**Background**

A chain of farm-machinery dealers wants an agricultural spraying drone for contractors and larger farms. Its customers treat rice, hillside and orchard crops where a tractor sinks or can't turn. They carry the aircraft in a pickup, fill it by hand from canisters at the field's edge, and fly many short trips a day. The dealers do the repairs.

**Goals**

- Carry 40 litres of spray liquid, 40 kg.
- Hover for at least 5 minutes with a full tank.
- Let the pilot change the drop size in flight and see how much liquid is left.
- Land under control after one rotor motor has failed.
- Filler rim no more than 850 mm above level ground.
- Pack by hand, without tools, to 1,250 x 900 x 900 mm or less.
- Change the battery by hand, without tools.

**Constraints**

- 20,000 aircraft a year.
- 50 kg ready to fly with battery and empty tank, so that two people can lift it; 90 kg at take-off.
- The structure carries a lift of twice the 90 kg take-off weight.
- A level landing at 2 g with a full tank leaves no damage.
- Battery of 52.22 V nominal, to suit the dealers' chargers.
- IP56. Everything outside meets pesticide, fertiliser, dust and a hose at the end of the day.
- Factory cost of at most 5,500 euros with one battery, for a shop price near 13,000 euros.
- The maker is a plastics and light-metal works. It can't process carbon-filled plastics, and its load-bearing mouldings come out with voids where a wall is thicker than 6 mm.

# The design

## What a full tank asks of the aircraft

**1. Load cases.** Twice 90 kg on four lifting points is 2 × 90 × 9.81 / 4 = 441 N, so each arm is sized for 440 N. I expect to miss the 50 kg: the parts add up to about 59 kg with wiring. Hover and landing are therefore worked at 99 kg, or 243 N an arm in hover. A 2 g landing puts 485 N on each of four feet.

**2. Eight rotors on four arms.** Eight separate arms with 1,372 mm rotors would need a circle of rotor centres at least 1.79 m in radius, and such arms don't fold into 1.25 m. Four single rotors would fold, but one dead motor brings the aircraft down. I put two counter-turning rotors on each arm. They cost some efficiency, but the second rotor still lifts when the first stops.

## Folding long arms into a pickup

**3. Sloping beams.** The arms measure 658 mm in front and 816 mm behind, from pivot to rotors. Each is longer than the 555 mm between the front and rear pivots, so on a level frame the folded arms would cross and collide on both sides. The two side beams therefore climb 15° toward the tail. The rear pivots sit 142 mm above the front ones, and the rear arms fold over the front arms.

**4. Tank between the beams.** A tank wholly above the beams, 434 x 340 mm in plan, needs at least 271 mm of height for 40 litres. With its neck, the rim comes to at least 853 mm, over the 850 mm allowed. Hung between the beams, the tank has its rim at 738 mm. The price is a narrow gap to the beams: about 6 mm empty and an estimated 3 mm full.

**5. Arms.** The tubes are carbon fibre, 50 x 2 mm. At the root socket's mouth the rear tube sees 440 N × 0.726 m / 3,480 mm³ = 92 MPa. Aluminium of the same size would carry that too, but the four tubes would weigh 2.0 kg instead of 1.1 kg, and mass is already the worst problem.

**6. Hinge and latch.** Each die-cast root turns on an M10 bolt in a fork milled into the crossmember, with 0.08 mm of play. A sprung lever hooks behind a 12 mm post 72 mm from the pivot. The front rotors lean 14° sideways, so at 440 N they press the arm's stop bolt against the post with about 440 × sin 14° × 0.658 / 0.072 = 970 N. The hook holds the arm there. About 27 N at the lever's end frees the hook. A magnet in the hook and a reed sensor report a shut latch.

## Lift and its power

**7. Motors.** Direct drive avoids a gearbox in dust. At 48 rpm/V and 52.22 V the motors reach 2,500 rpm unloaded. At 90 kg an arm needs 1.75 kW of ideal power. With about half the electrical power lost in blades, motors and overlap, that is 32 A a motor, or 37 A at 99 kg, against 44 A rated. Power grows with thrust to the power 1.5, so the 77 A peak gives at most about 400 N an arm, or 1.6 times the hover load. Two sealed 25 x 37 x 7 bearings carry each rotor.

**8. Blades.** That is 320,000 a year. Hand-laid carbon costs too much labour for the price, and carbon-filled nylon is ruled out. The blade is glass-filled nylon in two shots: a core of at most 5.8 mm under a skin of about 2 to 3 mm, because the 12 mm root would hold voids in one. At 2,500 rpm a blade of about 0.28 kg pulls 0.28 × 0.274 × 262² = 5.3 kN, which is 19 MPa across the eye's 272 mm². That is a mean, and the hole's edge sees more: the eye's fatigue and creep strength in warm, wet nylon must still be worked out and proved on the whirl stand. Each blade swings on a steel sleeve to fold.

**9. Battery and conductors.** Fourteen cells give 52.22 V and 30 Ah. The pack drops between two guides onto two copper blades at the rear crossmember, and one hand-worked catch holds it. Cables of 35 mm² run inside the beams to copper bars for the front arms. Each arm's cables lie in slack waves inside the arm tube, which give as the hinge turns.

## Spraying and standing

**10. Spray line.** Fixed nozzles would tie drop size to flow, so two motor-driven 90 mm discs under the rear rotors make the drops. Two magnetically coupled pumps feed them through 8 x 6 mm hoses, with no shaft seal in the liquid. Three load cells weigh the tank.

**11. Legs.** These are bent 25 x 2 mm aluminium tube. With the landing load at the far end of a rear runner, the bend sees 485 N × 0.197 m / 770 mm³ = 124 MPa, against a yield of about 240 MPa.

**12. Keeping liquid out.** Both main boards are potted. So are the rotor controllers, except for the bay where their leads are soldered; silicone covers the joints there. Plug-in modules sit on gaskets, under cases with breather membranes.

**Bought:** motor stators and magnets, bearings, carbon tubes, cells, contactor, pump and disc motors, load cells, flow meter, radars, cameras and antennas.

## Making 20,000 a year

- **Sawn, extruded or bent 6061-T6:** beams, crossmembers, skids, braces. The forks and pivot bores are machined.
- **Die-cast A380:** arm roots, motor mounts, motor bases, bells, leg sockets, controller cases. They need draft, and stock only on the faces and bores that are machined.
- **Forged aluminium:** blade clamps, latch levers.
- **Turned:** motor shafts, spindles.
- **Stamped:** bell covers, controller lids and copper bars, each of one thickness.
- **Blow-moulded HDPE:** the tank, with sump and feet welded on in the same plastic.
- **Injection-moulded:** blades, guards, battery case, pump parts, nose and tail covers. One clamp half serves both sides of an atomizer's clamp.

## Assembly and service

1. Join beams, plugs and crossmembers; add terminals, cradles, guides and load cells; then the legs.
2. Build each arm on the bench with closed motors and potted controllers, then hang it.
3. Fit blades, aerials and atomizers.
4. Lower the tank onto its cells and pin its two rear feet.
5. Add boards, radar, covers, guards and battery.

Four M6 screws inside the mount hold a motor. To change one, the guards come off and its three phase leads are unsoldered; a lower motor also needs its aerial or atomizer disconnected and taken off. The outlet strainer comes out downward with the drain plug.

## Check against the brief

- **40 litres, 40 kg:** to be tested by filling the first blown tanks.
- **5 minutes' hover:** 30 Ah / (8 × 37 A) = 6.1 minutes to a flat pack; to be tested. It isn't shown with a reserve for landing: five minutes take 24.7 Ah, or 82% of the charge. If the cells' discharge curve at 296 A doesn't allow that, the pack must grow.
- **One failed motor:** its partner needs about 2 × 37 = 74 A of its 77 A peak, for a prompt landing only; to be tested. That leaves almost nothing to steer with, so the flight controller shifts some lift to the other diagonal: with 220 N on this arm and its opposite, the partner draws 74 × (220 / 243)^1.5 = 64 A and the other two arms lift 266 N each. A bigger shift would use up the steering again, because the rotors' lean turns the aircraft by about 0.28 N m for each newton of difference, here 46 × 0.28 = 13 N m, and a dead lower motor leaves its partner's torque on top.
- **Drop size:** to be tested. The discs' speed sets it, but the finest drops come only at a low flow. The disc motor's 0.06 N m holds 0.06 / (0.025 kg/s × 0.045²) = 1,185 rad/s, or 11,300 rpm, at 1.5 litres a minute, and half that at 3.
- **Liquid left:** to be tested.
- **Filler rim:** met, 738 mm.
- **Packed size:** about 1,121 x 792 x 796 mm without hoses and cables; to be tested. Packing takes no tools: hand levers free the arms, and the blades swing in.
- **Battery change:** met, one catch and a lift.
- **50 kg:** missed, about 59 kg. Take-off is 99 kg instead of 90. It must be lifted with the battery out: the cells alone weigh 10 kg, so at most about 49 kg remain, to be checked on a scale. Would the buyer accept 59 and 99 kg, or rather 31 litres at 90 kg?
- **Twice the take-off weight:** to be tested. The arm root's knuckle is the weak spot, at an estimated 140 MPa against a yield of 160.
- **2 g landing:** the leg tube holds on paper; sockets and clamps are to be tested.
- **52.22 V:** met.
- **IP56:** to be tested. A weak spot is the inner edge of each arm lamp's lens, toward the arm: it laps the edge of the controller's lid by only 1 mm, and sealant closes the joint. Set 2 mm farther out from the arm, the lens would leave a gap of 1 mm into the case. Resistance to pesticide and fertiliser is open too: the outer plastics, metals and seals need soak tests.
- **Cost:** not costed. Moulded blades, die-castings and stock aluminium sections serve it, but the whole parts list must be priced before release.
- **Blade flutter**, a further risk: estimated near 3,000 rpm, not far above the unloaded 2,500, which a fully charged battery raises to about 2,800; to be tested. The controllers cap the speed at 80% of the flutter speed found on a whirl stand, with the blades warm and soaked because both soften nylon. That is 2,400 rpm if the estimate holds, and it may cost peak lift.

The speed cap and the shift of lift are set in the controllers' software, and no aircraft may be delivered before tests show that both work. The weight waits for the buyer's answer; the model that follows still has the 59 kg.

design.py (build123d, millimetres) builds the pieces and their assembly, and ends with product, the parts list, where each made piece names the folder of its shop programs. Its other words: bodies: what moves as one, the first standing still; joins: how the copies of a body hold; joints: a tree, each at 0 in the pose drawn; stops: copies that meet at the end of a range; springs: their two ends; order: each copy with the way it comes from, and how far; show: about six seconds of the product at work; limbs: a latch, tab or flap that bends as part of its piece; carries: the load of its use; yearly: how many are made in a year; spec: the ratings, loads, sizes and flows of such a product; drives: what moves each axis; tools: tool points with their payload; balances: it walks, flies, swims or balances; harnesses: wires and cables with their ends, holds and runs, cut to length. Part 1 of 5:

FILE: design.py
"""Crop spraying drone: four folding arms, eight coaxial rotors, a 40 litre tank and two spinning-disc atomizers."""

from math import atan2, copysign, cos, hypot, pi, radians, sin, tan

from build123d import *


CUT, KEEP = Mode.SUBTRACT, Mode.INTERSECT
X, Y, Z = Vector(1, 0, 0), Vector(0, 1, 0), Vector(0, 0, 1)
BOTH = (-1, 1)
PITCH = {3: 0.5, 4: 0.7, 5: 0.8, 6: 1, 8: 1.25, 10: 1.5, 18: 1}
PILOT = {2.9: 2.3, 3.5: 2.8, 4.2: 3.3}  # for thread-forming screws
INSIDE_R = 1.2  # where two walls of a moulding meet
CLEARANCE = {3: 3.4, 4: 4.5, 5: 5.5, 6: 6.6, 8: 8.4, 10: 10.2}


# ---------------------------------------------------------------- sketches and features

def level(z=0):
    """Sketch plane (x, y), facing +z."""
    return Plane.XY.offset(z)


def flank(y=0):
    """Sketch plane (x, z), facing -y."""
    return Plane.XZ.offset(-y)


def across(x=0):
    """Sketch plane (y, z), facing +x."""
    return Plane.YZ.offset(x)


def rect(x0, x1, y0, y1, r=0):
    return [(x0, y0, r), (x1, y0, r), (x1, y1, r), (x0, y1, r)]


def both_sides(corners):
    """An outline from its half on one side of y = 0."""
    return corners + [(x, -y, *rest) for x, y, *rest in corners[::-1]]


def four_sides(corners):
    """An outline from one quarter."""
    return both_sides(corners + [(-x, *rest) for x, *rest in corners[::-1]])


def around(radius, count, first=0):
    return [(radius * cos(radians(first + 360 * k / count)), radius * sin(radians(first + 360 * k / count))) for k in range(count)]


def sketch(corners, plane=Plane.XY, inset=0):
    """A face through corners (x, y) or (x, y, radius), set in all round by inset. A negative radius bevels the corner."""
    spots = [Vector(c[0], c[1]) for c in corners]
    if sum(a.cross(b).Z for a, b in zip(spots, spots[1:] + spots[:1])) < 0:
        return sketch(corners[::-1], plane, inset)
    bends = []
    for k, spot in enumerate(spots):
        come, go = (spot - spots[k - 1]).normalized(), (spots[(k + 1) % len(spots)] - spot).normalized()
        turn = atan2(come.cross(go).Z, come.dot(go))
        inward = Z.cross(come + go).normalized()
        spot = spot + inward * (inset / cos(turn / 2))
        size = corners[k][2] if len(corners[k]) > 2 else 0
        r = max(abs(size) - copysign(1, turn) * inset, 0.2) if size else 0
        run = r * tan(abs(turn) / 2)
        bends.append((spot - come * run, spot + inward * copysign(r / cos(turn / 2) - r, turn), spot + go * run, size))
    edges = []
    for k, (start, middle, end, r) in enumerate(bends):
        if (start - bends[k - 1][2]).length > 1e-6:
            edges.append(Edge.make_line(bends[k - 1][2], start))
        if r:
            edges.append(Edge.make_three_point_arc(start, middle, end) if r > 0 else Edge.make_line(start, end))
    return plane * Face(Wire(edges))


def profile(corners):
    """Half section (radius, z) of a round piece."""
    return sketch(corners, Plane.XZ)


def disc(d, plane=Plane.XY, at=(0, 0), bore=0):
    return plane * (Pos(*at) * Face(Wire.make_circle(d / 2), [Wire.make_circle(bore / 2)] if bore else []))


def prism(corners, plane, depth, draft=0, back=0):
    """An outline drawn out by depth (and by back the other way), narrowing from the plane by the draft angle."""
    steps = [s for s in (-back, 0, depth) if s] + [0]
    return Solid.make_loft([sketch(corners, plane.offset(s), abs(s) * tan(radians(draft))).outer_wire() for s in sorted(steps)], ruled=True)


def peg(at, along, d, length, draft=0):
    """A round boss or core pin, d across at its foot."""
    seat = Plane(Vector(at), z_dir=along)
    return Solid.make_cone(d / 2, d / 2 - length * tan(radians(draft)), length, seat) if draft else Solid.make_cylinder(d / 2, length, seat)


def pilot(at, along, screw, depth):
    """A moulded hole for a thread-forming screw."""
    return peg(at, along, PILOT[screw] + 0.1, depth, 0.6)


def block(x0, x1, y0, y1, z0, z1, r=0):
    return prism(rect(x0, x1, y0, y1, r), level(z0), z1 - z0)


def faceted(facets, radius, inset=0, plan=None):
    """A body bounded by flat facets (point, outward normal), each with its twin across y = 0, and by upright walls on a plan; all edges rounded."""
    core = Solid.extrude(sketch(plan or rect(-1500, 1500, -1500, 1500), level(-1500), radius), Z * 3000)
    for (x, y, z), (a, b, c) in facets:
        for s in BOTH if b else (1,):
            normal = Vector(a, s * b, c).normalized()
            core = core.split(Plane(Vector(x, s * y, z) - normal * radius, z_dir=normal), Keep.BOTTOM)
    return core.offset_3d([], radius - inset, kind=Kind.ARC)


def banded(bands):
    """A body of lofts that follow on each other, each through its band of sections."""
    return Solid(Shell([Face(bands[0][0]), *(face for band in bands for face in Shell.make_loft(band).faces()), Face(bands[-1][-1])]))


def eased(body, radius, end=-1):
    """A body with the edges round its top, or with end 0 its bottom, rounded; a negative radius bevels them."""
    edges = body.edges().group_by(Axis.Z)[end]
    return body.fillet(radius, edges) if radius > 0 else body.chamfer(-radius, None, edges)


def handed(part, hand):
    return part if hand > 0 else part.mirror(Plane.XZ)


def hole(at, along, d, depth, **work):
    """A machined hole. tap: depth of a thread of size d, coarse unless a pitch is given; ream: finished to H7."""
    return dict(at=Vector(at), along=Vector(along).normalized(), d=d, depth=depth, **work)


def drill_size(h):
    d = h["d"]
    if h.get("ream"):
        return round(d - (0.2 if d <= 13 else 0.5), 1)
    return round(d - (h.get("pitch") or PITCH[d]) + 0.01, 1) if "tap" in h else d


def drill(holes):
    """Cuts a list of holes from the piece being built."""
    cutters = []
    for h in holes:
        r, depth = h["d"] / 2, h["depth"]
        core = drill_size(h) / 2
        step = [(r, h["tap"]), (core, h["tap"])] if "tap" in h else [(r, depth)] if h.get("ream") else []
        mouth = [(h["countersink"] / 2 + 0.5, -0.5), (r, h["countersink"] / 2 - r)] if "countersink" in h else [(r, -0.5)]
        shape = [(0, -0.5), *mouth, *step, (core, depth), (0, depth + (0 if h.get("flat") else 0.6 * core))]
        cutters.append(Plane(h["at"], z_dir=h["along"]) * Solid.revolve(profile(shape), 360, Axis.Z))
    add(cutters, mode=CUT)


def spot(place, *point):
    return (place * Pos(*point)).position


def way(place, *direction):
    return (spot(place, *direction) - place.position).normalized()


def facing(at, direction):
    """The place of a screw, nut or pin whose own +z points along direction."""
    return Plane(Vector(at), z_dir=direction).location


# ---------------------------------------------------------------- layout: +x aft, -y the aircraft's left

FRONT = Pos(-350, 0, 466) * Rot(0, 5, 0) * Rot(0, 0, 180)  # crossmembers: origin between the pivots, x away from the tank
REAR = Pos(205, 0, 608) * Rot(0, 1, 0)
BEAM_SLOPE = 15
BEAM = Pos(-283, 0, 480) * Rot(0, -BEAM_SLOPE, 0)
PIVOT_Y, ARM_OFFSET, ARM_RISE, POD_LEAN, FOLDED_SPLAY = 235, 26, 2, 2, 4
ENDS = {"front": dict(at=FRONT, sweep=31, length=658, roll=14, parked=176), "rear": dict(at=REAR, sweep=36, length=816, roll=3, parked=156)}
POD_IN_TUBE = Rot(0, -POD_LEAN, 0)
ARM_THRUST = 440


def fold_travel(end):
    return 90 + ENDS[end]["sweep"] - FOLDED_SPLAY


def hinge_place(end, hand, fold=0):
    """On an arm's pivot, x along the arm. hand is the side of the arm on which its latch lies."""
    return ENDS[end]["at"] * Pos(0, -hand * PIVOT_Y) * Rot(0, 0, hand * (ENDS[end]["sweep"] - 90 - fold))


def tube_in_hinge(hand):
    return Pos(0, hand * ARM_OFFSET) * Rot(0, -ARM_RISE, 0)


def mount_in_tube(end, hand):
    return Pos(ENDS[end]["length"], 0) * Rot(-hand * ENDS[end]["roll"], 0, 0)


# ---------------------------------------------------------------- motor: z = 0 on the mount's face

STATOR_D, STATOR_BORE, STATOR_Z, STACK = 100, 72, 12, 33
END_TURNS, AIR_GAP, SLOTS, POLES = 3.5, 0.5, 36, 42
RING_D, RING_BORE, RING_Z = 109, 105, 10
BASE_D, BASE_T, BASE_TOP, SPIGOT_D, SPIGOT_H = 104, 5, 43, 44, 2
FOOT_R, FOOT_BOSS_H, LEAD_R, LEAD_D = 27.5, 12, 44.5, 12  # four M6 bosses and the way of the phase leads
BEARING_BORE, BEARING_D, BEARING_W = 25, 37, 7  # 6805-2RS
BEARING_Z, BEARING_SEAT = (3, BASE_TOP - BEARING_W), (BEARING_D - 0.02) / 2  # N7 seats
JOURNAL_D = BEARING_BORE + 0.01  # k5
SHAFT_BORE, SHAFT_END, SHAFT_HEAD_D, PILOT_D, PILOT_H = 20, -1, 42, 24, 2.5
WAVE_T, CLIP_T, CLIP_GROOVE_D, CLIP_GROOVE_W = 0.7, 1.2, 23.9, 1.3  # DIN 471 for a 25 shaft
CLIP_Z = BEARING_Z[0] - WAVE_T - CLIP_T
FAN_D, FAN_Z, SPOKE_Z, BELL_TOP, COVER_T, VANES = 131, 49.5, 51.5, 58, 1, 24
HUB_D, HUB_SCREW_R, EYE_BOSS_D, EYE_FOOT = 44, 16.75, 22, 50
BLADE_PIVOT, BLADE_SEAT, BLADE_ROOT_T, BLADE_WASHER_T, SLEEVE_D = 41, 61, 12, 0.5, 12
BLADE_SPRING_T, SLEEVE_SINK = 1, 2  # a disc spring sets the blade's friction; the sleeve is sunk in bell and clamp
BLADE_Z = BLADE_SEAT + BLADE_WASHER_T + BLADE_ROOT_T / 2
CLAMP_Z, CLAMP_TOP = 2 * BLADE_Z - BLADE_SEAT + BLADE_SPRING_T, 80
SLEEVE_ENDS = (BLADE_SEAT - SLEEVE_SINK, CLAMP_Z + SLEEVE_SINK)  # the bolt draws clamp, sleeve and bell together with 10 kN, metal to metal
STOCK = 0.5  # left on castings where they are machined


def motor_base_casting():
    with BuildPart() as base:
        seat, tube, stator = BEARING_D / 2 - STOCK, SPIGOT_D / 2, STATOR_BORE / 2
        revolve(profile([(seat, -SPIGOT_H - STOCK), (tube + STOCK, -SPIGOT_H - STOCK), (tube + 0.6, -STOCK), (BASE_D / 2, -STOCK), (BASE_D / 2 - 0.2, BASE_T - 0.5), (BASE_D / 2 - 0.7, BASE_T),
                         (stator + 2.5, BASE_T), (stator + 2, BASE_T + 0.5), (stator + 1.8, STATOR_Z + STOCK), (stator + 0.8, STATOR_Z + STOCK), (stator + 0.3, BASE_TOP + STOCK),
                         (stator - 2.2, BASE_TOP + STOCK), (stator - 3, BASE_T + 0.4), (stator - 3.4, BASE_T), (tube + 0.4, BASE_T), (tube, BASE_T + 0.4), (tube - 0.7, BASE_TOP + STOCK), (seat, BASE_TOP + STOCK),
                         (seat - 0.3, BEARING_Z[1] + STOCK), (17.2, BEARING_Z[1] + STOCK), (16.5, BEARING_Z[0] + BEARING_W - STOCK), (seat - 0.4, BEARING_Z[0] + BEARING_W - STOCK)]))
        rib = prism(rect(stator + 1, BASE_D / 2 - 1.2, -1.2, 1.2), level(BASE_T - 1), 4, 3)
        add([Rot(0, 0, 20 * k) * rib for k in range(18)])
        add(peg((0, LEAD_R, -1), Z, LEAD_D, 8, 2), mode=CUT)
        add([Rot(0, 0, 45 + 90 * k) * prism(rect(tube - 1, stator - 2, -5.5, 5.5), level(BASE_T - 1), FOOT_BOSS_H - BASE_T + 1, 2) for k in range(4)])
        add([peg((x, y, -1), Z, 4.6, FOOT_BOSS_H + 1, 1.5) for x, y in around(FOOT_R, 4, 45)], mode=CUT)
    return base.part


BASE_HOLES = [hole((x, y, 0), Z, 6, FOOT_BOSS_H + 4, tap=FOOT_BOSS_H + 2) for x, y in around(FOOT_R, 4, 45)]
BASE_OUTSIDE_TOP = [(STATOR_BORE / 2 - 0.5, BASE_TOP), (STATOR_BORE / 2, BASE_TOP - 0.5), (STATOR_BORE / 2, STATOR_Z), (STATOR_BORE / 2 + 3, STATOR_Z)]
BASE_INSIDE_TOP = [(BEARING_D / 2 + 0.4, BASE_TOP), (BEARING_SEAT, BASE_TOP - 0.4), (BEARING_SEAT, BEARING_Z[1]), (16, BEARING_Z[1])]
BASE_OUTSIDE_FOOT = [(SPIGOT_D / 2 - 0.45, -SPIGOT_H), (SPIGOT_D / 2 - 0.05, 0.4 - SPIGOT_H), (SPIGOT_D / 2 - 0.05, 0), (BASE_D / 2 + 1, 0)]
BASE_INSIDE_FOOT = [(BEARING_D / 2 + 0.4, -SPIGOT_H), (BEARING_SEAT, 0.4 - SPIGOT_H), (BEARING_SEAT, BEARING_Z[0] + BEARING_W), (16, BEARING_Z[0] + BEARING_W)]


def make_motor_base():
    with BuildPart() as base:
        add(motor_base_casting())
        for outside, inside, clear in ((BASE_OUTSIDE_TOP, BASE_INSIDE_TOP, BASE_TOP + 2), (BASE_OUTSIDE_FOOT, BASE_INSIDE_FOOT, -SPIGOT_H - 2)):
            revolve(profile([*inside[::-1], *outside, (outside[-1][0], clear), (inside[-1][0], clear)]), mode=CUT)
        drill(BASE_HOLES)
    return base.part


def make_stator():
    with BuildPart() as stator:
        extrude(disc(STATOR_D, level(STATOR_Z), bore=STATOR_BORE + 0.06), STACK)
        slot = prism(rect(STATOR_D / 2 - 2, STATOR_D / 2 + 1, -1, 1), level(STATOR_Z), STACK)
        add([Rot(0, 0, 360 / SLOTS * k) * slot for k in range(SLOTS)], mode=CUT)
        revolve(profile(rect(39, 47.5, STATOR_Z - END_TURNS, STATOR_Z + STACK + END_TURNS)))
        add(peg((0, LEAD_R, 0), Z, LEAD_D - 1, STATOR_Z - END_TURNS + 0.5))  # the leads' potted exit
    return stator.part


def make_magnet_ring():
    with BuildPart() as ring:
        extrude(disc(RING_BORE - 0.1, level(STATOR_Z), bore=STATOR_D + 2 * AIR_GAP), STACK)
        gap = prism(rect(STATOR_D / 2, STATOR_D / 2 + 1.8, -0.5, 0.5), level(STATOR_Z), STACK)
        add([Rot(0, 0, 360 / POLES * k) * gap for k in range(POLES)], mode=CUT)
    return ring.part


def make_rotor_ring():
    with BuildPart() as ring:
        extrude(disc(RING_D, level(RING_Z), bore=RING_BORE), FAN_Z - RING_Z)
        chamfer(ring.edges().group_by(Axis.Z)[-1], 0.3)
    return ring.part


SHAFT_HOLES = [hole((x, y, SPOKE_Z), -Z, 4, 11, tap=9) for x, y in around(HUB_SCREW_R, 4, 45)]
SHAFT_JOURNAL = [(BEARING_BORE / 2 - 0.5, SHAFT_END), (JOURNAL_D / 2, SHAFT_END + 0.5), (JOURNAL_D / 2, BASE_TOP), (14.2, BASE_TOP), (14.2, BASE_TOP + 1), (SHAFT_HEAD_D / 2, BASE_TOP + 1)]
SHAFT_PILOT = [(PILOT_D / 2 - 0.42, SPOKE_Z + PILOT_H), (PILOT_D / 2 - 0.02, SPOKE_Z + PILOT_H - 0.4), (PILOT_D / 2 - 0.02, SPOKE_Z), (SHAFT_HEAD_D / 2, SPOKE_Z)]


def make_motor_shaft():
    with BuildPart() as shaft:
        revolve(profile([(SHAFT_BORE / 2, SHAFT_END), *SHAFT_JOURNAL, *SHAFT_PILOT[::-1], (SHAFT_BORE / 2, SPOKE_Z + PILOT_H)]))
        revolve(profile(rect(CLIP_GROOVE_D / 2, BEARING_BORE, CLIP_Z, CLIP_Z + CLIP_GROOVE_W)), mode=CUT)
        drill(SHAFT_HOLES)
    return shaft.part


BELL_RIM_Z, BELL_RIM_R = FAN_Z - 3.5, 49.5
BELL_SEATS = [hole((s * BLADE_PIVOT, 0, BLADE_SEAT), -Z, SLEEVE_D, SLEEVE_SINK, flat=True) for s in BOTH]
BELL_HOLES = [hole((s * BLADE_PIVOT, 0, SLEEVE_ENDS[0]), -Z, 8, 14, tap=11.5) for s in BOTH]
BELL_SPIGOT = [(RING_BORE / 2 - 0.45, BELL_RIM_Z), (RING_BORE / 2 - 0.05, BELL_RIM_Z + 0.4), (RING_BORE / 2 - 0.05, FAN_Z), (FAN_D / 2 + 1, FAN_Z)]


def bell_casting():
    with BuildPart() as bell:
        revolve(profile([(BELL_RIM_R - 0.3, SPOKE_Z), (FAN_D / 2, SPOKE_Z), (FAN_D / 2 - 0.1, FAN_Z - 0.3), (RING_BORE / 2 + 0.5, FAN_Z - 0.3), (RING_BORE / 2 + 0.3, BELL_RIM_Z), (BELL_RIM_R, BELL_RIM_Z)]))
        high = BELL_TOP - SPOKE_Z
        vane = prism(rect(BELL_RIM_R + 1, FAN_D / 2 - 0.5, -1.2, 1.2), level(SPOKE_Z), high, 3)
        spoke = prism(rect(HUB_D / 2 - 3, FAN_D / 2 - 0.5, -2.5, 2.5), level(SPOKE_Z), high, 3)
        add([Rot(0, 0, 360 / VANES * k) * (vane if k % 4 else spoke) for k in range(VANES) if k % 12])
        add(prism(rect(3 - FAN_D / 2, FAN_D / 2 - 3, -10, 10, 3), level(SPOKE_Z), high, 3))
        add(peg((0, 0, SPOKE_Z), Z, HUB_D + 1, high, 3))
        add([peg((s * BLADE_PIVOT, 0, SPOKE_Z), Z, EYE_BOSS_D + 0.6, BLADE_SEAT - SPOKE_Z, 3) for s in BOTH])
        add([peg((s * BLADE_PIVOT, 0, SPOKE_Z), -Z, 14, SPOKE_Z - EYE_FOOT, 5) for s in BOTH])
        add(peg((0, 0, BELL_TOP), -Z, PILOT_D - 0.6, high, 3), mode=CUT)
        add([peg((x, y, BELL_TOP), -Z, CLEARANCE[4] + 0.5, high, 2) for x, y in around(HUB_SCREW_R, 4, 45)], mode=CUT)
        add([peg(h["at"], -Z, 6.2, BLADE_SEAT - SPOKE_Z, 2) for h in BELL_SEATS], mode=CUT)
    return bell.part


def make_bell():
    with BuildPart() as bell:
        add(bell_casting())
        revolve(profile([*BELL_SPIGOT, (FAN_D / 2 + 1, BELL_RIM_Z - 1), (BELL_SPIGOT[0][0] - 1, BELL_RIM_Z - 1)][1:]), mode=CUT)
        extrude(disc(PILOT_D, level(SPOKE_Z)), 10, mode=CUT)
        drill(BELL_SEATS)
        drill(BELL_HOLES)
    return bell.part


BELL_COVER_HOLES = [(0, 0, 21), *[(s * BLADE_PIVOT, 0, EYE_BOSS_D + 0.4) for s in BOTH], *[(x, y, CLEARANCE[4]) for x, y in around(HUB_SCREW_R, 4, 45)]]


def make_bell_cover():
    with BuildPart() as cover:
        extrude(disc(FAN_D), COVER_T)
        extrude([disc(d, at=(x, y)) for x, y, d in BELL_COVER_HOLES], COVER_T, mode=CUT)
    return cover.part


CLAMP_FOOT, CLAMP_WEB, CLAMP_BORE, CLAMP_HUB_D = 64, CLAMP_Z + 1, 21, 45  # the hub stops the folding blades
CLAMP_CROWN, CLAMP_DRUM_D, CLAMP_BRIDGE_TOP, CLAMP_BRIDGE_W, CLAMP_WELL_D = {"upper": 91, "lower": 84}, 49, 89, 23, 16  # an upper clamp is a tall block, with its bolts sunk
CLAMP_SEATS = [hole((s * BLADE_PIVOT, 0, CLAMP_Z), Z, SLEEVE_D, SLEEVE_SINK, flat=True) for s in BOTH]
CLAMP_WELLS = [hole((s * BLADE_PIVOT, 0, CLAMP_BRIDGE_TOP), -Z, CLAMP_WELL_D, CLAMP_BRIDGE_TOP - CLAMP_TOP, flat=True) for s in BOTH]


def clamp_holes(deck):
    return [hole((0, 0, CLAMP_FOOT), Z, CLAMP_BORE, CLAMP_CROWN[deck] - CLAMP_FOOT + 0.5), *[hole((s * BLADE_PIVOT, 0, SLEEVE_ENDS[1]), Z, CLEARANCE[8], 3.5) for s in BOTH]]


def blade_clamp_forging(deck, stock=STOCK):
    with BuildPart() as clamp:
        end, high, half = BLADE_PIVOT + 15, CLAMP_CROWN[deck] - CLAMP_TOP, CLAMP_BRIDGE_W / 2
        add(prism([(-end, -12.5, 14), (0, -28.5, 26), (end, -12.5, 14), (end, 12.5, 14), (0, 28.5, 26), (-end, 12.5, 14)], level(CLAMP_WEB), CLAMP_TOP - CLAMP_WEB, 5))
        fillet(clamp.edges().group_by(Axis.Z)[-1], 1.5)
        add(eased(peg((0, 0, CLAMP_TOP), Z, CLAMP_DRUM_D, high, 5), 1.5))
        if deck == "upper":
            add(eased(prism(rect(-BLADE_PIVOT - half, BLADE_PIVOT + half, -half, half, half - 0.5), level(CLAMP_TOP), CLAMP_BRIDGE_TOP - CLAMP_TOP, 5), 1.5))
        add(peg((0, 0, CLAMP_WEB), -Z, CLAMP_HUB_D, CLAMP_WEB - CLAMP_FOOT + stock, 3))
        add([peg((s * BLADE_PIVOT, 0, CLAMP_WEB), -Z, 25, CLAMP_WEB - CLAMP_Z + stock, 10) for s in BOTH])
    return clamp.part


def blade_clamp(deck):
    with BuildPart() as clamp:
        add(blade_clamp_forging(deck, 0))
        drill(CLAMP_SEATS + CLAMP_WELLS * (deck == "upper"))
        drill(clamp_holes(deck))
    return clamp.part


def make_upper_blade_clamp():
    return blade_clamp("upper")


def make_lower_blade_clamp():
    return blade_clamp("lower")


HUB_CAP_D, HUB_CAP_H = 44, 4.5


def make_hub_cap():
    """A dome, bonded on with sealant, that keeps rain out of an upper motor's hollow shaft."""
    with BuildPart() as cap:
        r, plug = HUB_CAP_D / 2, CLAMP_BORE / 2 - 0.1
        revolve(profile([(0, HUB_CAP_H), (r - 9, HUB_CAP_H, 30), (r - 0.1, 1.5), (r, 0), (plug, 0), (plug - 0.06, -5.5), (plug - 0.5, -6), (plug - 1.6, -6), (plug - 1.8, 2), (0, 2)]))
    return cap.part


BLADE_WASHER_D, BLADE_EYE_D = 28, SLEEVE_D + 0.3


def make_blade_washer():
    with BuildPart() as washer:
        extrude(disc(BLADE_WASHER_D, bore=BLADE_EYE_D), BLADE_WASHER_T)
    return washer.part


def make_blade_spring():
    with BuildPart() as spring:
        low, sheet = CLAMP_Z - BLADE_SPRING_T, 0.5
        revolve(profile([(6.5, CLAMP_Z - sheet), (11.5, low), (12, low), (12, low + sheet), (7, CLAMP_Z), (6.5, CLAMP_Z)]))
    return spring.part


# ---------------------------------------------------------------- blades: x along the span from the pivot, lift toward +z

# span, leading edge, trailing edge, thickness, pitch angle, rise, share of the aerofoil in the section
# Solid, 12 % thick at the widest chord and with its mass well forward, so that flutter and divergence lie above full speed.
BLADE_ROWS = [(12, 16.5, -16.5, 11, 0, 0, 0), (24, 16.5, -16.5, 11, 0, 0, 0), (38, 16.5, -17.5, 11, 1, 0, 0.1), (53, 18.5, -23, 11, 5, 0, 0.5), (72, 23.5, -34, 10.6, 11, 0, 0.9),
              (95, 28, -45, 10.2, 17, 1.3, 1), (125, 31, -52, 9.8, 19.5, 3, 1), (165, 31, -53, 9.2, 18, 4, 1), (220, 29.5, -50, 8.4, 16, 4.5, 1), (290, 27, -45, 7.4, 14, 5.5, 1),
              (370, 24, -39.5, 6.4, 12, 7, 1), (450, 21, -34, 5.4, 10.5, 8.5, 1), (520, 18, -29.5, 4.5, 9.5, 10, 1), (570, 15.5, -26.5, 3.8, 9, 10.5, 1),
              (605, 12, -25, 3.2, 8.5, 10, 1), (626, 6.5, -24.5, 2.6, 8, 9.2, 1), (638, -1.5, -24.5, 2, 8, 8.5, 1), (645, -10, -24.5, 1.6, 8, 8, 1)]
CAMBER, BLADE_ROOT_W, BLADE_NECK, BLADE_BLEND = 0.04, 35, 17, 36
CORE_END, CORE_CHORD, CORE_EDGE, CORE_ROOT_W = 450, 0.8, 0.8, 27  # the blade is moulded in two shots, core and skin, so that neither sinks or holds voids
BLADE_GATE = (2.2, 1.4)  # at the eye's end
BLADE_EDGE, BLADE_EDGE_AT = 0.6, 168  # the trailing edge is blunt, so that it fills and doesn't chip


def core_thickness(thick):
    """It leaves a skin of 2 to 3 mm."""
    return 0.7 * thick - 2.3


def blade_point(row, angle, core=False):
    """A point of a section of the blade or its core, by the angle round it from the leading edge."""
    x, lead, trail, thick, pitch, rise, foil = row
    share, thick = (CORE_CHORD - 0.1 * foil, core_thickness(thick)) if core else (1, thick)
    ahead = share * cos(angle) + 0.6 * (1 - share) * foil
    y = (lead + trail) / 2 + (lead - trail) / 2 * ahead
    mean = rise + y * tan(radians(pitch)) + foil * CAMBER * (lead - trail) * (1 - ahead ** 2)
    fullness = 1 + foil * (0.62 * cos(angle) - 0.14) + 0.3 * (1 - foil) * cos(angle) ** 2 + 0.12 * cos(angle) ** 4
    least = CORE_EDGE if core else BLADE_EDGE * (ahead < 0)
    return Vector(x, -y, mean + copysign(max(thick * abs(sin(angle)) * fullness, least), sin(angle)) / 2)


def blade_section(row, steps=9):
    """The aerofoil, closed by two bevels that meet on the mean line."""
    points = [blade_point(row, radians(BLADE_EDGE_AT) * k / steps) for k in range(-steps, steps + 1)]
    tail = (blade_point(row, pi) + blade_point(row, -pi)) / 2
    return Wire([Edge.make_spline(points, parameters=list(range(len(points)))), Edge.make_line(points[-1], tail), Edge.make_line(tail, points[0])])


def blade_body():
    return Solid.make_loft([blade_section(row) for row in BLADE_ROWS])


def core_sections(steps=10):
    return [[blade_point(row, 2 * pi * (k + 0.5) / steps, True) for k in range(steps)] for row in BLADE_ROWS if row[0] <= CORE_END]


def core_body():
    return Solid.make_loft([Wire.make_polygon(points) for points in core_sections()], ruled=True)


def blade_root():
    """The eye, which runs out into the shank without a step."""
    with BuildPart() as eye:
        half, face = BLADE_ROOT_W / 2, BLADE_ROOT_T / 2
        add(prism([(-half, -half, half - 0.5), (BLADE_NECK + 3, -half, 20), (BLADE_BLEND, 3.5 - half), (BLADE_BLEND, half - 3.5), (BLADE_NECK + 3, half, 20), (-half, half, half - 0.5)], level(), face, 2, face))
        add([prism([(BLADE_NECK, s * face), (BLADE_BLEND + 1, s * (face - 3)), (BLADE_BLEND + 1, s * face)], flank(half + 1), BLADE_ROOT_W + 2) for s in BOTH], mode=CUT)
    return eye.part


def core_root():
    half, face = CORE_ROOT_W / 2, core_thickness(BLADE_ROWS[0][3]) / 2 + 0.2
    return prism([(-half, -half, half - 0.5), (BLADE_NECK, -half, 0.5), (BLADE_NECK, half, 0.5), (-half, half, half - 0.5)], level(), face, 2, face)


def blade_shot(core):
    """The room in the first or the second mould."""
    with BuildPart() as vane:
        add(core_body() if core else blade_body())
        add(core_root() if core else blade_root())
        extrude(disc(BLADE_EYE_D), BLADE_ROOT_T, both=True, mode=CUT)
    return vane.part


def make_blade_core_cw():
    return blade_shot(True)


def make_blade_core_ccw():
    return handed(make_blade_core_cw(), -1)


def core_with_gate_scar():
    half, deep = BLADE_GATE[0] / 2 + 0.1, BLADE_GATE[1] + 0.1
    return make_blade_core_cw().fuse(block(-CORE_ROOT_W / 2 - 0.2, 1 - CORE_ROOT_W / 2, -half, half, -0.1, deep))


def make_blade_cw():
    with BuildPart() as skin:
        add(blade_shot(False))
        add(core_with_gate_scar(), mode=CUT)
    return skin.part


def make_blade_ccw():
    return handed(make_blade_cw(), -1)


# ---------------------------------------------------------------- arm root and latch: x along the tube, from abreast of the pivot

TUBE_D, TUBE_WALL, SOCKET_BORE = 50, 2, 50.2
ROOT_FACE, ROOT_BLOCK, ROOT_END, ROOT_HALF, ROOT_SEAT, ROOT_SCREW_X = 18, 62, 90, 30, 23, 74
KNUCKLE_R, KNUCKLE_HALF, BUSH_D, BUSH_L, BUSH_FLANGE, BUSH_SEAT_D = 14, 31, 12, 17, 1, 24
KNUCKLE_CAST, KNUCKLE_WEB = 29.8, 4.5  # cored from the side, so that flanges and web carry the arm's bending
KNUCKLE_POCKET_X, KNUCKLE_POCKET_TOP = (8, 17), 23
ROOT_WAY_Y, ROOT_WAY_D = 5.2, 33  # for the loom and the hose
ROOT_PAD, SCREW_PAD = 29.2, 31
ROOT_POCKETS_X, ROOT_POCKETS_Z = ((23, 39.5), (41.5, 58)), ((2, 12), (16, 26))
ROOT_SLOTS = ((-18, 17.2, 3.5), (22.6, 58.4, 2.5))  # from, to, depth: four rows of slots run along knuckle and block
POST_AT, POST_D, POST_L = (2.5, 72), 12, 80  # catch post, from the pivot; the stop bolt takes up 1.5 mm of play each way
LATCH_AT, LATCH_PIN_D, LATCH_HALF, LUG_Z, LATCH_TRAVEL = (48, POST_AT[1] - ARM_OFFSET), 6, 11, 11.3, 15.4
ROD_Z, SPRING_X, SPRING_D, SPRING_WIRE, SPRING_FOOT, SPRING_FITTED = 18, 80, 14, 1.8, 28.5, 29  # 45 N as fitted: 27 N on the lever's end frees the hook
HINGE_IN_ROOT = tube_in_hinge(1).inverse()
ROOT_PIVOT = hole(spot(HINGE_IN_ROOT, 0, 0, KNUCKLE_HALF), way(HINGE_IN_ROOT, 0, 0, -1), BUSH_D, 2 * KNUCKLE_HALF + 3, ream=True)
ROOT_HOLES = [hole((*LATCH_AT, 24), -Z, LATCH_PIN_D, 44, ream=True), hole((ROOT_FACE, LATCH_AT[1], ROD_Z), X, 6, 22, tap=19),
              hole((SPRING_X, SPRING_FOOT + 1.5, 0), -Y, SPRING_D + 0.5, 1.5, flat=True), *[hole((ROOT_SCREW_X, 0, s * ROOT_PAD), Z * -s, 4, 8, tap=6) for s in BOTH]]


def root_casting():
    with BuildPart() as root:
        inner, nose, face = -ARM_OFFSET - KNUCKLE_R, KNUCKLE_R - 0.5, across(ROOT_FACE)
        add(prism(rect(inner - 1, 14, -ROOT_HALF, ROOT_HALF, 3), face, ROOT_BLOCK - ROOT_FACE, 1))
        add([prism(rect(x0, x1, s * z0, s * z1, -1.8), flank(inner - 2), inner, 1.2) for x0, x1 in ROOT_POCKETS_X for z0, z1 in ROOT_POCKETS_Z for s in BOTH], mode=CUT)
        add(prism(rect(inner - 1, 31, -ROOT_HALF, ROOT_HALF, 3), face, 5, 1))
        add(peg((ROOT_FACE, 0, 0), X, 59, ROOT_END - ROOT_FACE, 0.7))
        add([prism(rect(21, LATCH_AT[1] + 9, s * LUG_Z, s * (LUG_Z + 6), -1.2), face, LATCH_AT[0] + 9 - ROOT_FACE, 0.8) for s in BOTH])
        add(peg((ROOT_FACE, LATCH_AT[1], ROD_Z), X, 12.5, 25, 1))
        add(prism(rect(24, SPRING_FOOT + 2.5, -13.5, 13.5, -1), face, SPRING_X + 9.5 - ROOT_FACE, 0.8))
        knuckle = prism([(-nose, inner + 0.5, nose), (ROOT_FACE, inner - 1), (ROOT_FACE, inner + 2 * KNUCKLE_R), (-nose, inner + 2 * KNUCKLE_R - 0.5, nose)], level(-KNUCKLE_CAST), 2 * KNUCKLE_CAST)
        add(knuckle)
        rows = [(s, z0, z1) for z0, z1 in ROOT_POCKETS_Z for s in BOTH]
        add([prism(rect(KNUCKLE_POCKET_X[0] + s * 0.6, KNUCKLE_POCKET_X[1], s * (z0 - 0.7), s * min(z1 + 0.7, KNUCKLE_POCKET_TOP), -1), flank(inner - 1), KNUCKLE_WEB - 2 * KNUCKLE_R - 1, 1.2)
             for s, z0, z1 in rows], mode=CUT)
        add([prism(rect(x0, x1, s * (z0 - 0.4), s * (z1 + 0.4), 2.5), flank(inner - 2), -depth - 1, 3) for x0, x1, depth in ROOT_SLOTS for s, z0, z1 in rows], mode=CUT)
        for s in BOTH:
            add(peg((s * 1, -ARM_OFFSET, s * 28), Z * s, BUSH_SEAT_D - 1, KNUCKLE_HALF + 0.35 - 28, 3))
            add(prism(rect(-7, 7, s * 25.5, s * (ROOT_HALF - 0.1), -1), face, ROOT_SCREW_X + 8 - ROOT_FACE, 0.65))
            add(peg((s * 0.8, -ARM_OFFSET, s * 32), Z * -s, BUSH_D - 1.1, 32, 0.8), mode=CUT)
        add(peg((ROOT_END, 0, 0), -X, SOCKET_BORE - STOCK, ROOT_END - ROOT_SEAT - STOCK, 0.8), mode=CUT)
        add(peg((ROOT_SEAT + 1, ROOT_WAY_Y, 0), -X, ROOT_WAY_D, 9, 2), mode=CUT)
        add([peg((ROOT_FACE, y, z), X, d, 16, 2) for y, z, d in ((LATCH_AT[1], ROD_Z, 4.6), (27, LUG_Z, 3.6), (27, -LUG_Z, 3.6))], mode=CUT)
    return root.part


def root(hand):
    with BuildPart() as fitting:
        add(root_casting())
        add(peg((ROOT_SEAT, 0, 0), X, SOCKET_BORE, 100), mode=CUT)
        add([HINGE_IN_ROOT * peg((0, 0, s * KNUCKLE_HALF), Z * s, BUSH_SEAT_D, 5) for s in BOTH], mode=CUT)
        drill([ROOT_PIVOT, *ROOT_HOLES])
    return handed(fitting.part, hand)


def make_arm_root_a():
    return root(1)


def make_arm_root_b():
    return root(-1)


HOOK_X, HOOK_DEPTH, LEVER_END = POST_AT[0] - POST_D / 2 - LATCH_AT[0], 6.5, 90
LATCH_MAGNET_AT, LATCH_MAGNET_D, LATCH_MAGNET_L = (HOOK_X - 9, 7), 4, 20  # tells the sensor that the hook is home
HEEL_Y = -12.8  # with the arm folded, the lever rests on its heel and keeps the spring pressed
LEVER_SEAT = SPRING_FOOT + SPRING_FITTED - LATCH_AT[1]
LEVER_HOLES = [hole((0, 0, LATCH_HALF), -Z, LATCH_PIN_D + 0.2, 2 * LATCH_HALF + 1), hole((*LATCH_MAGNET_AT, LATCH_HALF), -Z, LATCH_MAGNET_D + 0.1, 2 * LATCH_HALF + 1),
               hole((SPRING_X - LATCH_AT[0], 3, 0), Y, SPRING_D + 1, LEVER_SEAT - 3, flat=True)]


def latch_lever_forging():
    with BuildPart() as lever:
        outline = [(HOOK_X - 21, 10, 2), (HOOK_X - 4, -HOOK_DEPTH, 2), (HOOK_X, -HOOK_DEPTH, 1.5), (HOOK_X, 6.3, 5), (-31, 6.3, 4), (-24, HEEL_Y, 2), (-14, HEEL_Y, 5), (8, -8, 5), (22, 3, 10),
                   (LEVER_END, 3, 2), (LEVER_END, 11, 3), (52, 15.5, 10), (HOOK_X - 18, 15.5, 2)]
        add(prism(outline, level(), LATCH_HALF, 3.5, LATCH_HALF))
    return lever.part


def make_latch_lever():
    with BuildPart() as lever:
        add(latch_lever_forging())
        drill(LEVER_HOLES)
    return lever.part


def make_latch_spring():
    with BuildPart() as spring:
        extrude(disc(SPRING_D, bore=SPRING_D - 2 * SPRING_WIRE), SPRING_FITTED)
    return spring.part


def make_pivot_bush():
    with BuildPart() as bush:
        r = BUSH_D / 2 + 0.02
        revolve(profile([(5.03, 0), (8.2, 0), (9, 0.5), (9, BUSH_FLANGE), (r, BUSH_FLANGE), (r, BUSH_L - 0.6), (r - 0.3, BUSH_L), (5.03, BUSH_L)]))
    return bush.part


def make_latch_magnet():
    return ring(LATCH_MAGNET_D, 0, -LATCH_MAGNET_L / 2, LATCH_MAGNET_L / 2)


SENSOR_HALF, SENSOR_H, SENSOR_EAR_T, SENSOR_SCREWS = 5.5, 17, 3, [(10, 0), (18, 0)]


def make_latch_sensor():
    with BuildPart() as sensor:
        add([block(-SENSOR_HALF, x, -SENSOR_HALF, SENSOR_HALF, 0, z, 1.5) for x, z in ((SENSOR_HALF, SENSOR_H), (SENSOR_SCREWS[1][0] + 4, SENSOR_EAR_T))])
        add([peg((x, y, 0), Z, CLEARANCE[3], SENSOR_EAR_T) for x, y in SENSOR_SCREWS], mode=CUT)
    return sensor.part


# ---------------------------------------------------------------- motor mount: origin in the pod's middle, x along the tube

MOUNT_HALF, CAGE_X, CAGE_Y, CAGE_ROOM, SPIGOT_DEPTH = 50, 38, 36, 41, 2.5
CAGE_DRAFT, CAGE_GROOVE = 0.6, 43.7  # the motor screws' heads lie in grooves under the two seats
MOUNT_END, MOUNT_SEAT, MOUNT_SCREW_X = -186, -106, -140
ESC_X, ESC_Y, ESC_SCREWS = -122.5, 30, [(a * 45, b * 23) for a in BOTH for b in BOTH]
GUARD_SCREWS, BACK_SHELL_SCREWS, SPINDLE_D, SPINDLE_COLLAR = [(-31.5, s * 31) for s in BOTH], [(26, s * 38) for s in BOTH], 18, 25
CAGE_BACK, GUARD_SEAM, GUARD_HALF, GUARD_WALL, GUARD_SINK = 0.35 - CAGE_X, -40, 67, 2.2, 3
GUARD_SEAT = GUARD_HALF - GUARD_SINK - GUARD_WALL


def pod_hole(at, along, *sizes, **work):
    return hole(spot(POD_IN_TUBE, *at), way(POD_IN_TUBE, *along), *sizes, **work)


MOUNT_FEET = {s: [pod_hole((x, y, s * MOUNT_HALF), Z * -s, CLEARANCE[6], MOUNT_HALF - CAGE_ROOM + 1) for x, y in around(FOOT_R, 4, 45)] for s in BOTH}
MOUNT_SPIGOTS = {s: pod_hole((0, 0, s * MOUNT_HALF), Z * -s, SPIGOT_D, SPIGOT_DEPTH, flat=True) for s in BOTH}
MOUNT_SPINDLE = pod_hole((0, 0, SPIGOT_DEPTH - MOUNT_HALF), Z, SPINDLE_D, 10, ream=True)
MOUNT_HOLES = [*[hole((ESC_X + x, s * ESC_Y, z), Y * -s, 4, 11.5, tap=9.5) for x, z in ESC_SCREWS for s in BOTH],
               *[pod_hole((x, s * GUARD_SEAT, z), Y * -s, 4, 10, tap=8) for x, z in GUARD_SCREWS for s in BOTH],
               *[pod_hole((CAGE_BACK, s * y, z), X, 4, 9, tap=7) for y, z in BACK_SHELL_SCREWS for s in BOTH],
               *[hole((MOUNT_SCREW_X, 0, s * SCREW_PAD), Z * -s, 4, 10, tap=8) for s in BOTH]]


def mount_cores():
    return [peg((MOUNT_END, 0, 0), X, SOCKET_BORE - STOCK, MOUNT_SEAT - MOUNT_END - STOCK, 0.8), peg((MOUNT_SEAT - 1, 0, 0), X, 45, -MOUNT_SEAT - 27, 0.8)]


def mount_casting():
    with BuildPart() as mount:
        top, plate = MOUNT_HALF + 1, MOUNT_HALF - SPIGOT_DEPTH + 0.4
        crown = [(CAGE_X, plate, 5), (28.5, plate), (26, top), (13, top), (10.5, plate)]
        add(POD_IN_TUBE * prism(four_sides(crown), flank(), CAGE_Y, 1, CAGE_Y))
        add(peg((-30, 0, 0), -X, 51, -30 - MOUNT_SEAT))
        add(peg((MOUNT_SEAT + 5, 0, 0), -X, 56.5, MOUNT_SEAT + 5 - MOUNT_END))
        ceiling = [(CAGE_X - 5, CAGE_ROOM + 1, 2), (26.7, CAGE_ROOM + 1), (25, CAGE_GROOVE), (14, CAGE_GROOVE), (11.3, CAGE_ROOM)]
        add(POD_IN_TUBE * prism(four_sides(ceiling), flank(), CAGE_Y + 1, -CAGE_DRAFT, CAGE_Y + 1), mode=CUT)
        for s in BOTH:
            add([peg((ESC_X + x, 0, z), Y * s, 9.6, ESC_Y, 1) for x, z in ESC_SCREWS])
            add([POD_IN_TUBE * peg((x, 0, z), Y * s, 8.6, GUARD_SEAT, 0.6) for x, z in GUARD_SCREWS])
            add(prism(rect(MOUNT_SCREW_X - 6, MOUNT_SCREW_X + 6, s * 25, s * SCREW_PAD, 1), flank(), 6, 1, 6))
        add(mount_cores(), mode=CUT)
    return mount.part


def make_motor_mount():
    with BuildPart() as mount:
        add(mount_casting())
        add([POD_IN_TUBE * block(-50, 50, -50, 50, s * MOUNT_HALF, s * 60) for s in BOTH], mode=CUT)
        add(peg((MOUNT_SEAT, 0, 0), -X, SOCKET_BORE, 100), mode=CUT)
        drill(MOUNT_SPIGOTS.values())
        drill([*MOUNT_FEET[1], *MOUNT_FEET[-1], MOUNT_SPINDLE, *MOUNT_HOLES])
    return mount.part


VALLEY_X, VALLEY_Z, VALLEY_T = (MOUNT_END, -77), 28.4, 2


def make_mount_shroud():
    """Closes the valley between the two speed controllers; it sits over the square pad of the tube's screw."""
    with BuildPart() as shroud:
        add(prism(rect(*VALLEY_X, -ESC_Y, ESC_Y, 3), level(VALLEY_Z), VALLEY_T, 10))
        for half, top, mode in ((9, SCREW_PAD + VALLEY_T, Mode.ADD), (6.7, SCREW_PAD, CUT)):
            add(prism(rect(MOUNT_SCREW_X - half, MOUNT_SCREW_X + half, -half, half, half - 5.7), level(VALLEY_Z), top - VALLEY_Z, 10), mode=mode)
        add(peg((MOUNT_SCREW_X, 0, SCREW_PAD), Z, CLEARANCE[4], VALLEY_T), mode=CUT)
    return shroud.part


def arm_tube(end, hand):
    with BuildPart() as tube:
        extrude(disc(TUBE_D, across(ROOT_SEAT), bore=TUBE_D - 2 * TUBE_WALL), ENDS[end]["length"] + MOUNT_SEAT - ROOT_SEAT)
        add([place * peg((x, 0, -30), Z, 4.1, 60) for place, x in ((Pos(), ROOT_SCREW_X), (mount_in_tube(end, hand), MOUNT_SCREW_X))], mode=CUT)
    return tube.part


# ---------------------------------------------------------------- pod guard: a cup over the arm's end, and two back shells

GUARD_TOP, GUARD_BELT, GUARD_BLEND, WELL_FLOOR = 58, 30, 8, 2.5  # a barrel: a belt that blends into two tapered ends
GUARD_END_HALF, GUARD_END_FULLNESS, GUARD_END_LEAN = 57.5, 2.1, 3.5
GUARD_BOWS = {"front": (77, 61, 2.7), "rear": (106, 66, 2.5), "back": (-74, -60, 4.5)}  # each shell's reach at the belt and at the ends, and how full its belt is (2: an ellipse)
SEAM_BELT, SEAM_END, SEAM_GAP = 40, -8, 0.3  # the seam sweeps forward nearly to the barrel's axis at both ends


def taper(z, belt):
    """0 on the belt and 1 at the barrel's ends."""
    past = max(abs(z) - belt + GUARD_BLEND, 0)
    return (past ** 2 / (4 * GUARD_BLEND) if past < 2 * GUARD_BLEND else past - GUARD_BLEND) / (GUARD_TOP - belt)


def guard_seam(z):
    return GUARD_SEAM + (SEAM_END - GUARD_SEAM) * taper(z, SEAM_BELT)


def guard_section(shell, z, inset):
    reach, end_reach, fullness = GUARD_BOWS[shell]
    side, share, slope = copysign(1, reach), taper(z, GUARD_BELT), taper(abs(z) + 0.5, GUARD_BELT) - taper(abs(z) - 0.5, GUARD_BELT)
    half, tip = (a + (b - a) * share - copysign(inset, a) * hypot(1, (b - a) * slope) for a, b in ((GUARD_HALF, GUARD_END_HALF), (reach, end_reach)))
    power, seam = fullness + (GUARD_END_FULLNESS - fullness) * share, guard_seam(z) - SEAM_GAP * (side < 0) - side * inset / 2
    quarter = []
    for angle in (0, 16, 32, 48, 62, 76):
        c, s = cos(radians(angle)), sin(radians(angle))
        r = (c ** power + s ** power) ** (-1 / power)
        quarter.append((seam + (tip - seam) * r * s, (half - 0.02 * abs(tip - seam) * r * s) * r * c, z))
    points, step = [*quarter, (tip, 0, z), *[(x, -y, z) for x, y, _ in quarter[::-1]]], quarter[1][0] - seam
    bow = Edge.make_spline([Vector(p) for p in points], [Vector(s * step, -0.02 * abs(step), 0) for s in (1, -1)], parameters=list(range(len(points))), scale=False)
    return Wire([bow, Edge.make_line(bow @ 1, bow @ 0)])


def barrel(shell, inset=0):
    """The pod's skin on one side of its seam. With an inset, the room inside, which runs past the seam."""
    levels = sorted(s * z for z in (GUARD_TOP + 2, *(belt + a * GUARD_BLEND for belt in (GUARD_BELT, SEAM_BELT) for a in BOTH)) for s in BOTH)
    return banded([[guard_section(shell, z, inset) for z in (low, (low + high) / 2, high)] for low, high in zip(levels, levels[1:])])


def guard_draft():
    return prism(rect(-100, 100, -GUARD_TOP, GUARD_TOP), across(SEAM_END), 130, GUARD_END_LEAN, 80)


def guard_wells(side):
    """The holes of one flank's two sunk screws."""
    return [peg((x, side * y, z), Y * side, d, 20) for x, z in GUARD_SCREWS for y, d in ((GUARD_SEAT - 0.5, CLEARANCE[4]), (GUARD_HALF - GUARD_SINK, 9))]


def guard_pads():
    """Seats for the mount's posts, behind the sunk screws."""
    return [prism(rect(s * (GUARD_SEAT + 0.13), s * 80, z - 5.5, z + 5.5, 1.5), across(GUARD_SEAM - 2), 80, -0.55) for _, z in GUARD_SCREWS for s in BOTH]


def pod_guard(end):
    with BuildPart() as cup:
        add(barrel(end))
        add(barrel(end, GUARD_WALL).cut(*guard_pads()), mode=CUT)
        add(guard_draft(), mode=KEEP)
        for well in guard_wells(-1) + guard_wells(1):
            add(well, mode=CUT)
    return cup.part


def make_front_pod_guard():
    return pod_guard("front")


def make_rear_pod_guard():
    return pod_guard("rear")


def back_shell_openings():
    wells = [p for y, z in BACK_SHELL_SCREWS for p in (peg((CAGE_BACK - WELL_FLOOR, y, z), -X, 8, 50, -1), peg((CAGE_BACK, y, z), -X, CLEARANCE[4], 3))]
    return [prism(rect(-20, 59.5, -29.5, 29.5, 2), across(-50), -40, -3), *wells]


def make_pod_back_shell():
    with BuildPart() as shell:
        add(barrel("back"))
        add(barrel("back", GUARD_WALL).cut(*[peg((CAGE_BACK, y, z), -X, 11.6, 50, -1) for y, z in BACK_SHELL_SCREWS]), mode=CUT)
        add([peg((CAGE_BACK, y, z), -X, 11, WELL_FLOOR + 1, -1) for y, z in BACK_SHELL_SCREWS])
        add(guard_draft(), mode=KEEP)
        split(bisect_by=Plane((GUARD_SEAM, -0.3, 0), z_dir=(0.02, 1, 0)))
        add(back_shell_openings(), mode=CUT)
    return shell.part


# ---------------------------------------------------------------- speed controller: z from the lid outward, +x toward the motors

ESC_L, ESC_W, ESC_FLOOR, ESC_WALL, ESC_TOP, LID_T = 135, 56, 16.5, 2.3, 27, 1
PCB_T, PAD_T, ESC_FIN_PITCH = 1.6, 1, 6
ESC_BOARD_SCREWS = [(-56, 0), (30, 18)]
ESC_BAY_X = 53  # potted up to here; beyond, the board's solder side lies open for the leads, inside the pod

def controller_rooms():
    """The board's room, a pocket behind the lamp, the lamp's window, and the terminal bay."""
    x, y = ESC_L / 2, ESC_W / 2
    pocket, bay = (prism(rect(a, b, 3.5 - y, y - 3.5, 2), level(ESC_FLOOR), ESC_TOP - ESC_FLOOR - roof, 3) for a, b, roof in ((3.5 - x, -ESC_BAY_X, ESC_WALL), (ESC_BAY_X, x + 5, 0)))
    return [prism(rect(ESC_WALL - x, x + 5, ESC_WALL - y, y - ESC_WALL, 2), level(), ESC_FLOOR, 2), pocket, prism(rect(-x - 3, 5 - x, -12, 12), level(), ESC_FLOOR - 2, 3), bay]


def controller_bores():
    return [peg((x, y, 0), Z, 5.2, ESC_FLOOR + ESC_WALL, 1.2) for x, y in ESC_SCREWS]


def make_controller_case(machined=True):
    with BuildPart() as case:
        x, y, roof = ESC_L / 2, ESC_W / 2, ESC_FLOOR + ESC_WALL
        add(prism(rect(-x, x, -y, y, 3), level(), ESC_TOP, 1.2))
        add(prism(rect(-50, 50, -40, 40), level(roof), 10, -3), mode=CUT)
        add([prism(rect(k * ESC_FIN_PITCH - 1.3, k * ESC_FIN_PITCH + 1.3, 1 - y, y - 1, -0.8), level(roof), ESC_TOP - roof, 3) for k in (-6, -5, -4, 3, 4, 5, 6)])
        add(prism(rect(-19.3, 13.3, 1 - y, y - 1, 1), level(roof), 4, 3))
        add(controller_rooms(), mode=CUT)
        add([peg((a, b, ESC_FLOOR + 0.5), -Z, 9.2, ESC_FLOOR + 0.5, 1.5) for a, b in ESC_SCREWS])
        add(controller_bores(), mode=CUT)
        add([peg((a, b, ESC_FLOOR - PAD_T), Z, 7, ESC_TOP - ESC_FLOOR, -2) if a < -50 else peg((a, b, ESC_FLOOR - PAD_T), Z, 7.4, ESC_TOP - ESC_FLOOR + PAD_T, 2) for a, b in ESC_BOARD_SCREWS])
        if machined:
            drill(ESC_HOLES)
    return case.part


ESC_HOLES = [hole((x, y, ESC_FLOOR - PAD_T), Z, 3, 8, tap=6) for x, y in ESC_BOARD_SCREWS]
ESC_LID = rect(-ESC_L / 2, ESC_L / 2, -ESC_W / 2, ESC_W / 2, 3)
ESC_PAD = rect(-22, 24, -22, 22, 2)
_edge = [(-63, 24, 1), (-51, 24, 1), (-51, 17.5, 2), (-39, 17.5, 2), (-39, 24, 1), (39, 24, 1), (39, 17.5, 2), (51, 17.5, 2), (51, 24, 1), (67, 24, 1)]
ESC_BOARD = _edge + [(x, -y, r) for x, y, r in _edge[::-1]]


def plate(corners, thickness, holes=()):
    with BuildPart() as sheet:
        extrude(sketch(corners), thickness)
        if holes:
            extrude([disc(d, at=(x, y)) for x, y, d in holes], thickness, mode=CUT)
    return sheet.part


ESC_PAD_X = 59
ESC_SUPPLY_PADS, ESC_PHASE_PADS = [(ESC_PAD_X, 12 * k - 19.5, 3.6) for k in range(2)], [(ESC_PAD_X, 8.8 * k + 1.5, 2.85) for k in range(3)]
ESC_BUS_PADS = [(65, 3.6 * k - 17.1, 0.8) for k in range(3)]
ESC_LID_HOLES = [(x, y, CLEARANCE[4]) for x, y in ESC_SCREWS]
ESC_BOARD_HOLES = [(x, -y, 3.2) for x, y in ESC_BOARD_SCREWS]
ESC_PARTS = [(rect(-62.2, 13, -22.6, 22.6), 5.3), (rect(13, 52, -22.6, 22.6), 12.8), (rect(-55, -51, -13, -9), -3)]


def make_controller_lid():
    return plate(ESC_LID, LID_T, ESC_LID_HOLES)


def make_thermal_pad():
    return plate(ESC_PAD, PAD_T)


def make_controller_board():
    return plate(ESC_BOARD, PCB_T, ESC_BOARD_HOLES + ESC_SUPPLY_PADS + ESC_PHASE_PADS)


def make_controller_potting():
    """Clear resin, poured with the closed case standing on its lens."""
    with BuildPart() as resin:
        add(controller_rooms()[0])
        split(bisect_by=across(ESC_BAY_X), keep=Keep.BOTTOM)
        seat = ESC_FLOOR - PAD_T
        add([make_controller_case(False), prism(ESC_BOARD, level(seat), -PCB_T), prism(ESC_PAD, level(seat), PAD_T)], mode=CUT)
        add([prism(outline, level(seat - PCB_T), -high) for outline, high in ESC_PARTS], mode=CUT)
        add([peg((x, y, 0), Z, 6, ESC_FLOOR) for x, y in ESC_SCREWS] + [peg((x, y, seat), -Z, 5.8, PCB_T + 1.7) for x, y in ESC_BOARD_SCREWS], mode=CUT)
    return resin.part


LENS_W, LENS_H, LENS_DEPTH = 50, 25, 9


def make_arm_lamp_lens():
    with BuildPart() as lens:
        add(prism(rect(-LENS_H / 2, LENS_H / 2, -LENS_W / 2, LENS_W / 2, 5), level(), LENS_DEPTH, 8))
        fillet(lens.edges().group_by(Axis.Z)[-1], 2.5)
        add(eased(prism(rect(2 - LENS_H / 2, LENS_H / 2 - 2, 2 - LENS_W / 2, LENS_W / 2 - 2, 3), level(), LENS_DEPTH - 2, 8), INSIDE_R), mode=CUT)
    return lens.part


# ---------------------------------------------------------------- spindle through the lower motor, aerial, atomizer

SPINDLE_BORE, SPINDLE_ENDS, FITTING_Z = 14, {"front": 112, "rear": 150}, 86
GROOVE_Z, GROOVE_D, GROOVE_W = 139, 16, 3  # the atomizer's stalk hangs in it
AERIAL_PIN_Z, AERIAL_PIN_D = 16, 3  # a cross pin holds the aerial
SPINDLE_PIN = hole((0, -SPINDLE_D / 2, FITTING_Z + AERIAL_PIN_Z), Y, AERIAL_PIN_D, SPINDLE_D + 1)
SPINDLE_FLATS, SPINDLE_FLAT_Z = 16, (112, 128)  # they hold the spindle while its nut is tightened, and key the stalk
SPINDLE_NUT_FLATS, SPINDLE_NUT_T, SPINDLE_THREAD_END = 24, 4, -7  # the thread runs out 2 mm inside the mount's plain bore
SPINDLE_TOP = CAGE_ROOM - MOUNT_HALF - SPINDLE_NUT_T - 0.7
SPINDLE_NOSE = [(SPINDLE_D / 2 - 0.72, SPINDLE_TOP), (SPINDLE_D / 2 - 0.02, SPINDLE_TOP + 0.7), (SPINDLE_D / 2 - 0.02, -SPIGOT_DEPTH), (SPINDLE_COLLAR / 2, -SPIGOT_DEPTH)]


def spindle_stem(end):
    return [(SPINDLE_D / 2 - 0.5, SPINDLE_ENDS[end]), (SPINDLE_D / 2, SPINDLE_ENDS[end] - 0.5), (SPINDLE_D / 2, 1 - SPIGOT_DEPTH), (SPINDLE_COLLAR / 2, 1 - SPIGOT_DEPTH)]


def spindle(end):
    with BuildPart() as stem:
        revolve(profile([(SPINDLE_BORE / 2, SPINDLE_TOP), *SPINDLE_NOSE, *spindle_stem(end)[::-1], (SPINDLE_BORE / 2, SPINDLE_ENDS[end])]))
        if end == "front":
            drill([SPINDLE_PIN])
        else:
            revolve(profile(rect(GROOVE_D / 2, SPINDLE_D, GROOVE_Z, GROOVE_Z + GROOVE_W)), mode=CUT)
            add([block(-SPINDLE_D, SPINDLE_D, s * SPINDLE_FLATS / 2, s * SPINDLE_D, *SPINDLE_FLAT_Z) for s in BOTH], mode=CUT)
    return stem.part


def make_front_spindle():
    return spindle("front")


def make_rear_spindle():
    return spindle("rear")


def make_spindle_nut():
    with BuildPart() as nut:
        add(hexagon(SPINDLE_NUT_FLATS, 0, SPINDLE_NUT_T))
        extrude(disc(SPINDLE_D), SPINDLE_NUT_T, mode=CUT)
    return nut.part


AERIAL_L, AERIAL_COLLAR, AERIAL_SEAT = 120, 32, SPINDLE_ENDS["front"] - FITTING_Z
DIPOLE_Z = (AERIAL_L - 62.5, AERIAL_L - 2.5)
AERIAL_PIN = hole((0, -12, AERIAL_PIN_Z), Y, AERIAL_PIN_D + 0.1, 25)


def make_aerial_sleeve(machined=True):
    with BuildPart() as sleeve:
        revolve(profile([(9.3, 0), (AERIAL_COLLAR / 2, 0), (AERIAL_COLLAR / 2 - 0.2, 2.5, 0.8), (12.3, 4.5, 2), (7.5, AERIAL_L, 5), (0, AERIAL_L), (0, AERIAL_L - 2.5),
                         (5.2, AERIAL_L - 2.5, 2), (8.2, AERIAL_SEAT), (9.05, AERIAL_SEAT)]))
        if machined:
            drill([AERIAL_PIN])
    return sleeve.part


STALK_WALL, DISC_X, VALVE_X, DISC_MOTOR_D, VALVE_D = 2.2, -82, -52, 34, 16
STALK_SLEEVE = [(19.5, 0), (19.5, -27, 4), (24, -35, 6), (23.5, -77, 6), (20, -84)]  # radius, z
SLEEVE_SCREWS = [(16, -46), (16, -62.3)]  # each half has these two wells, and two bosses opposite
STALK_KEYS = [FITTING_Z - z for z in (SPINDLE_FLAT_Z[0] + 3, SPINDLE_FLAT_Z[1] - 3)]
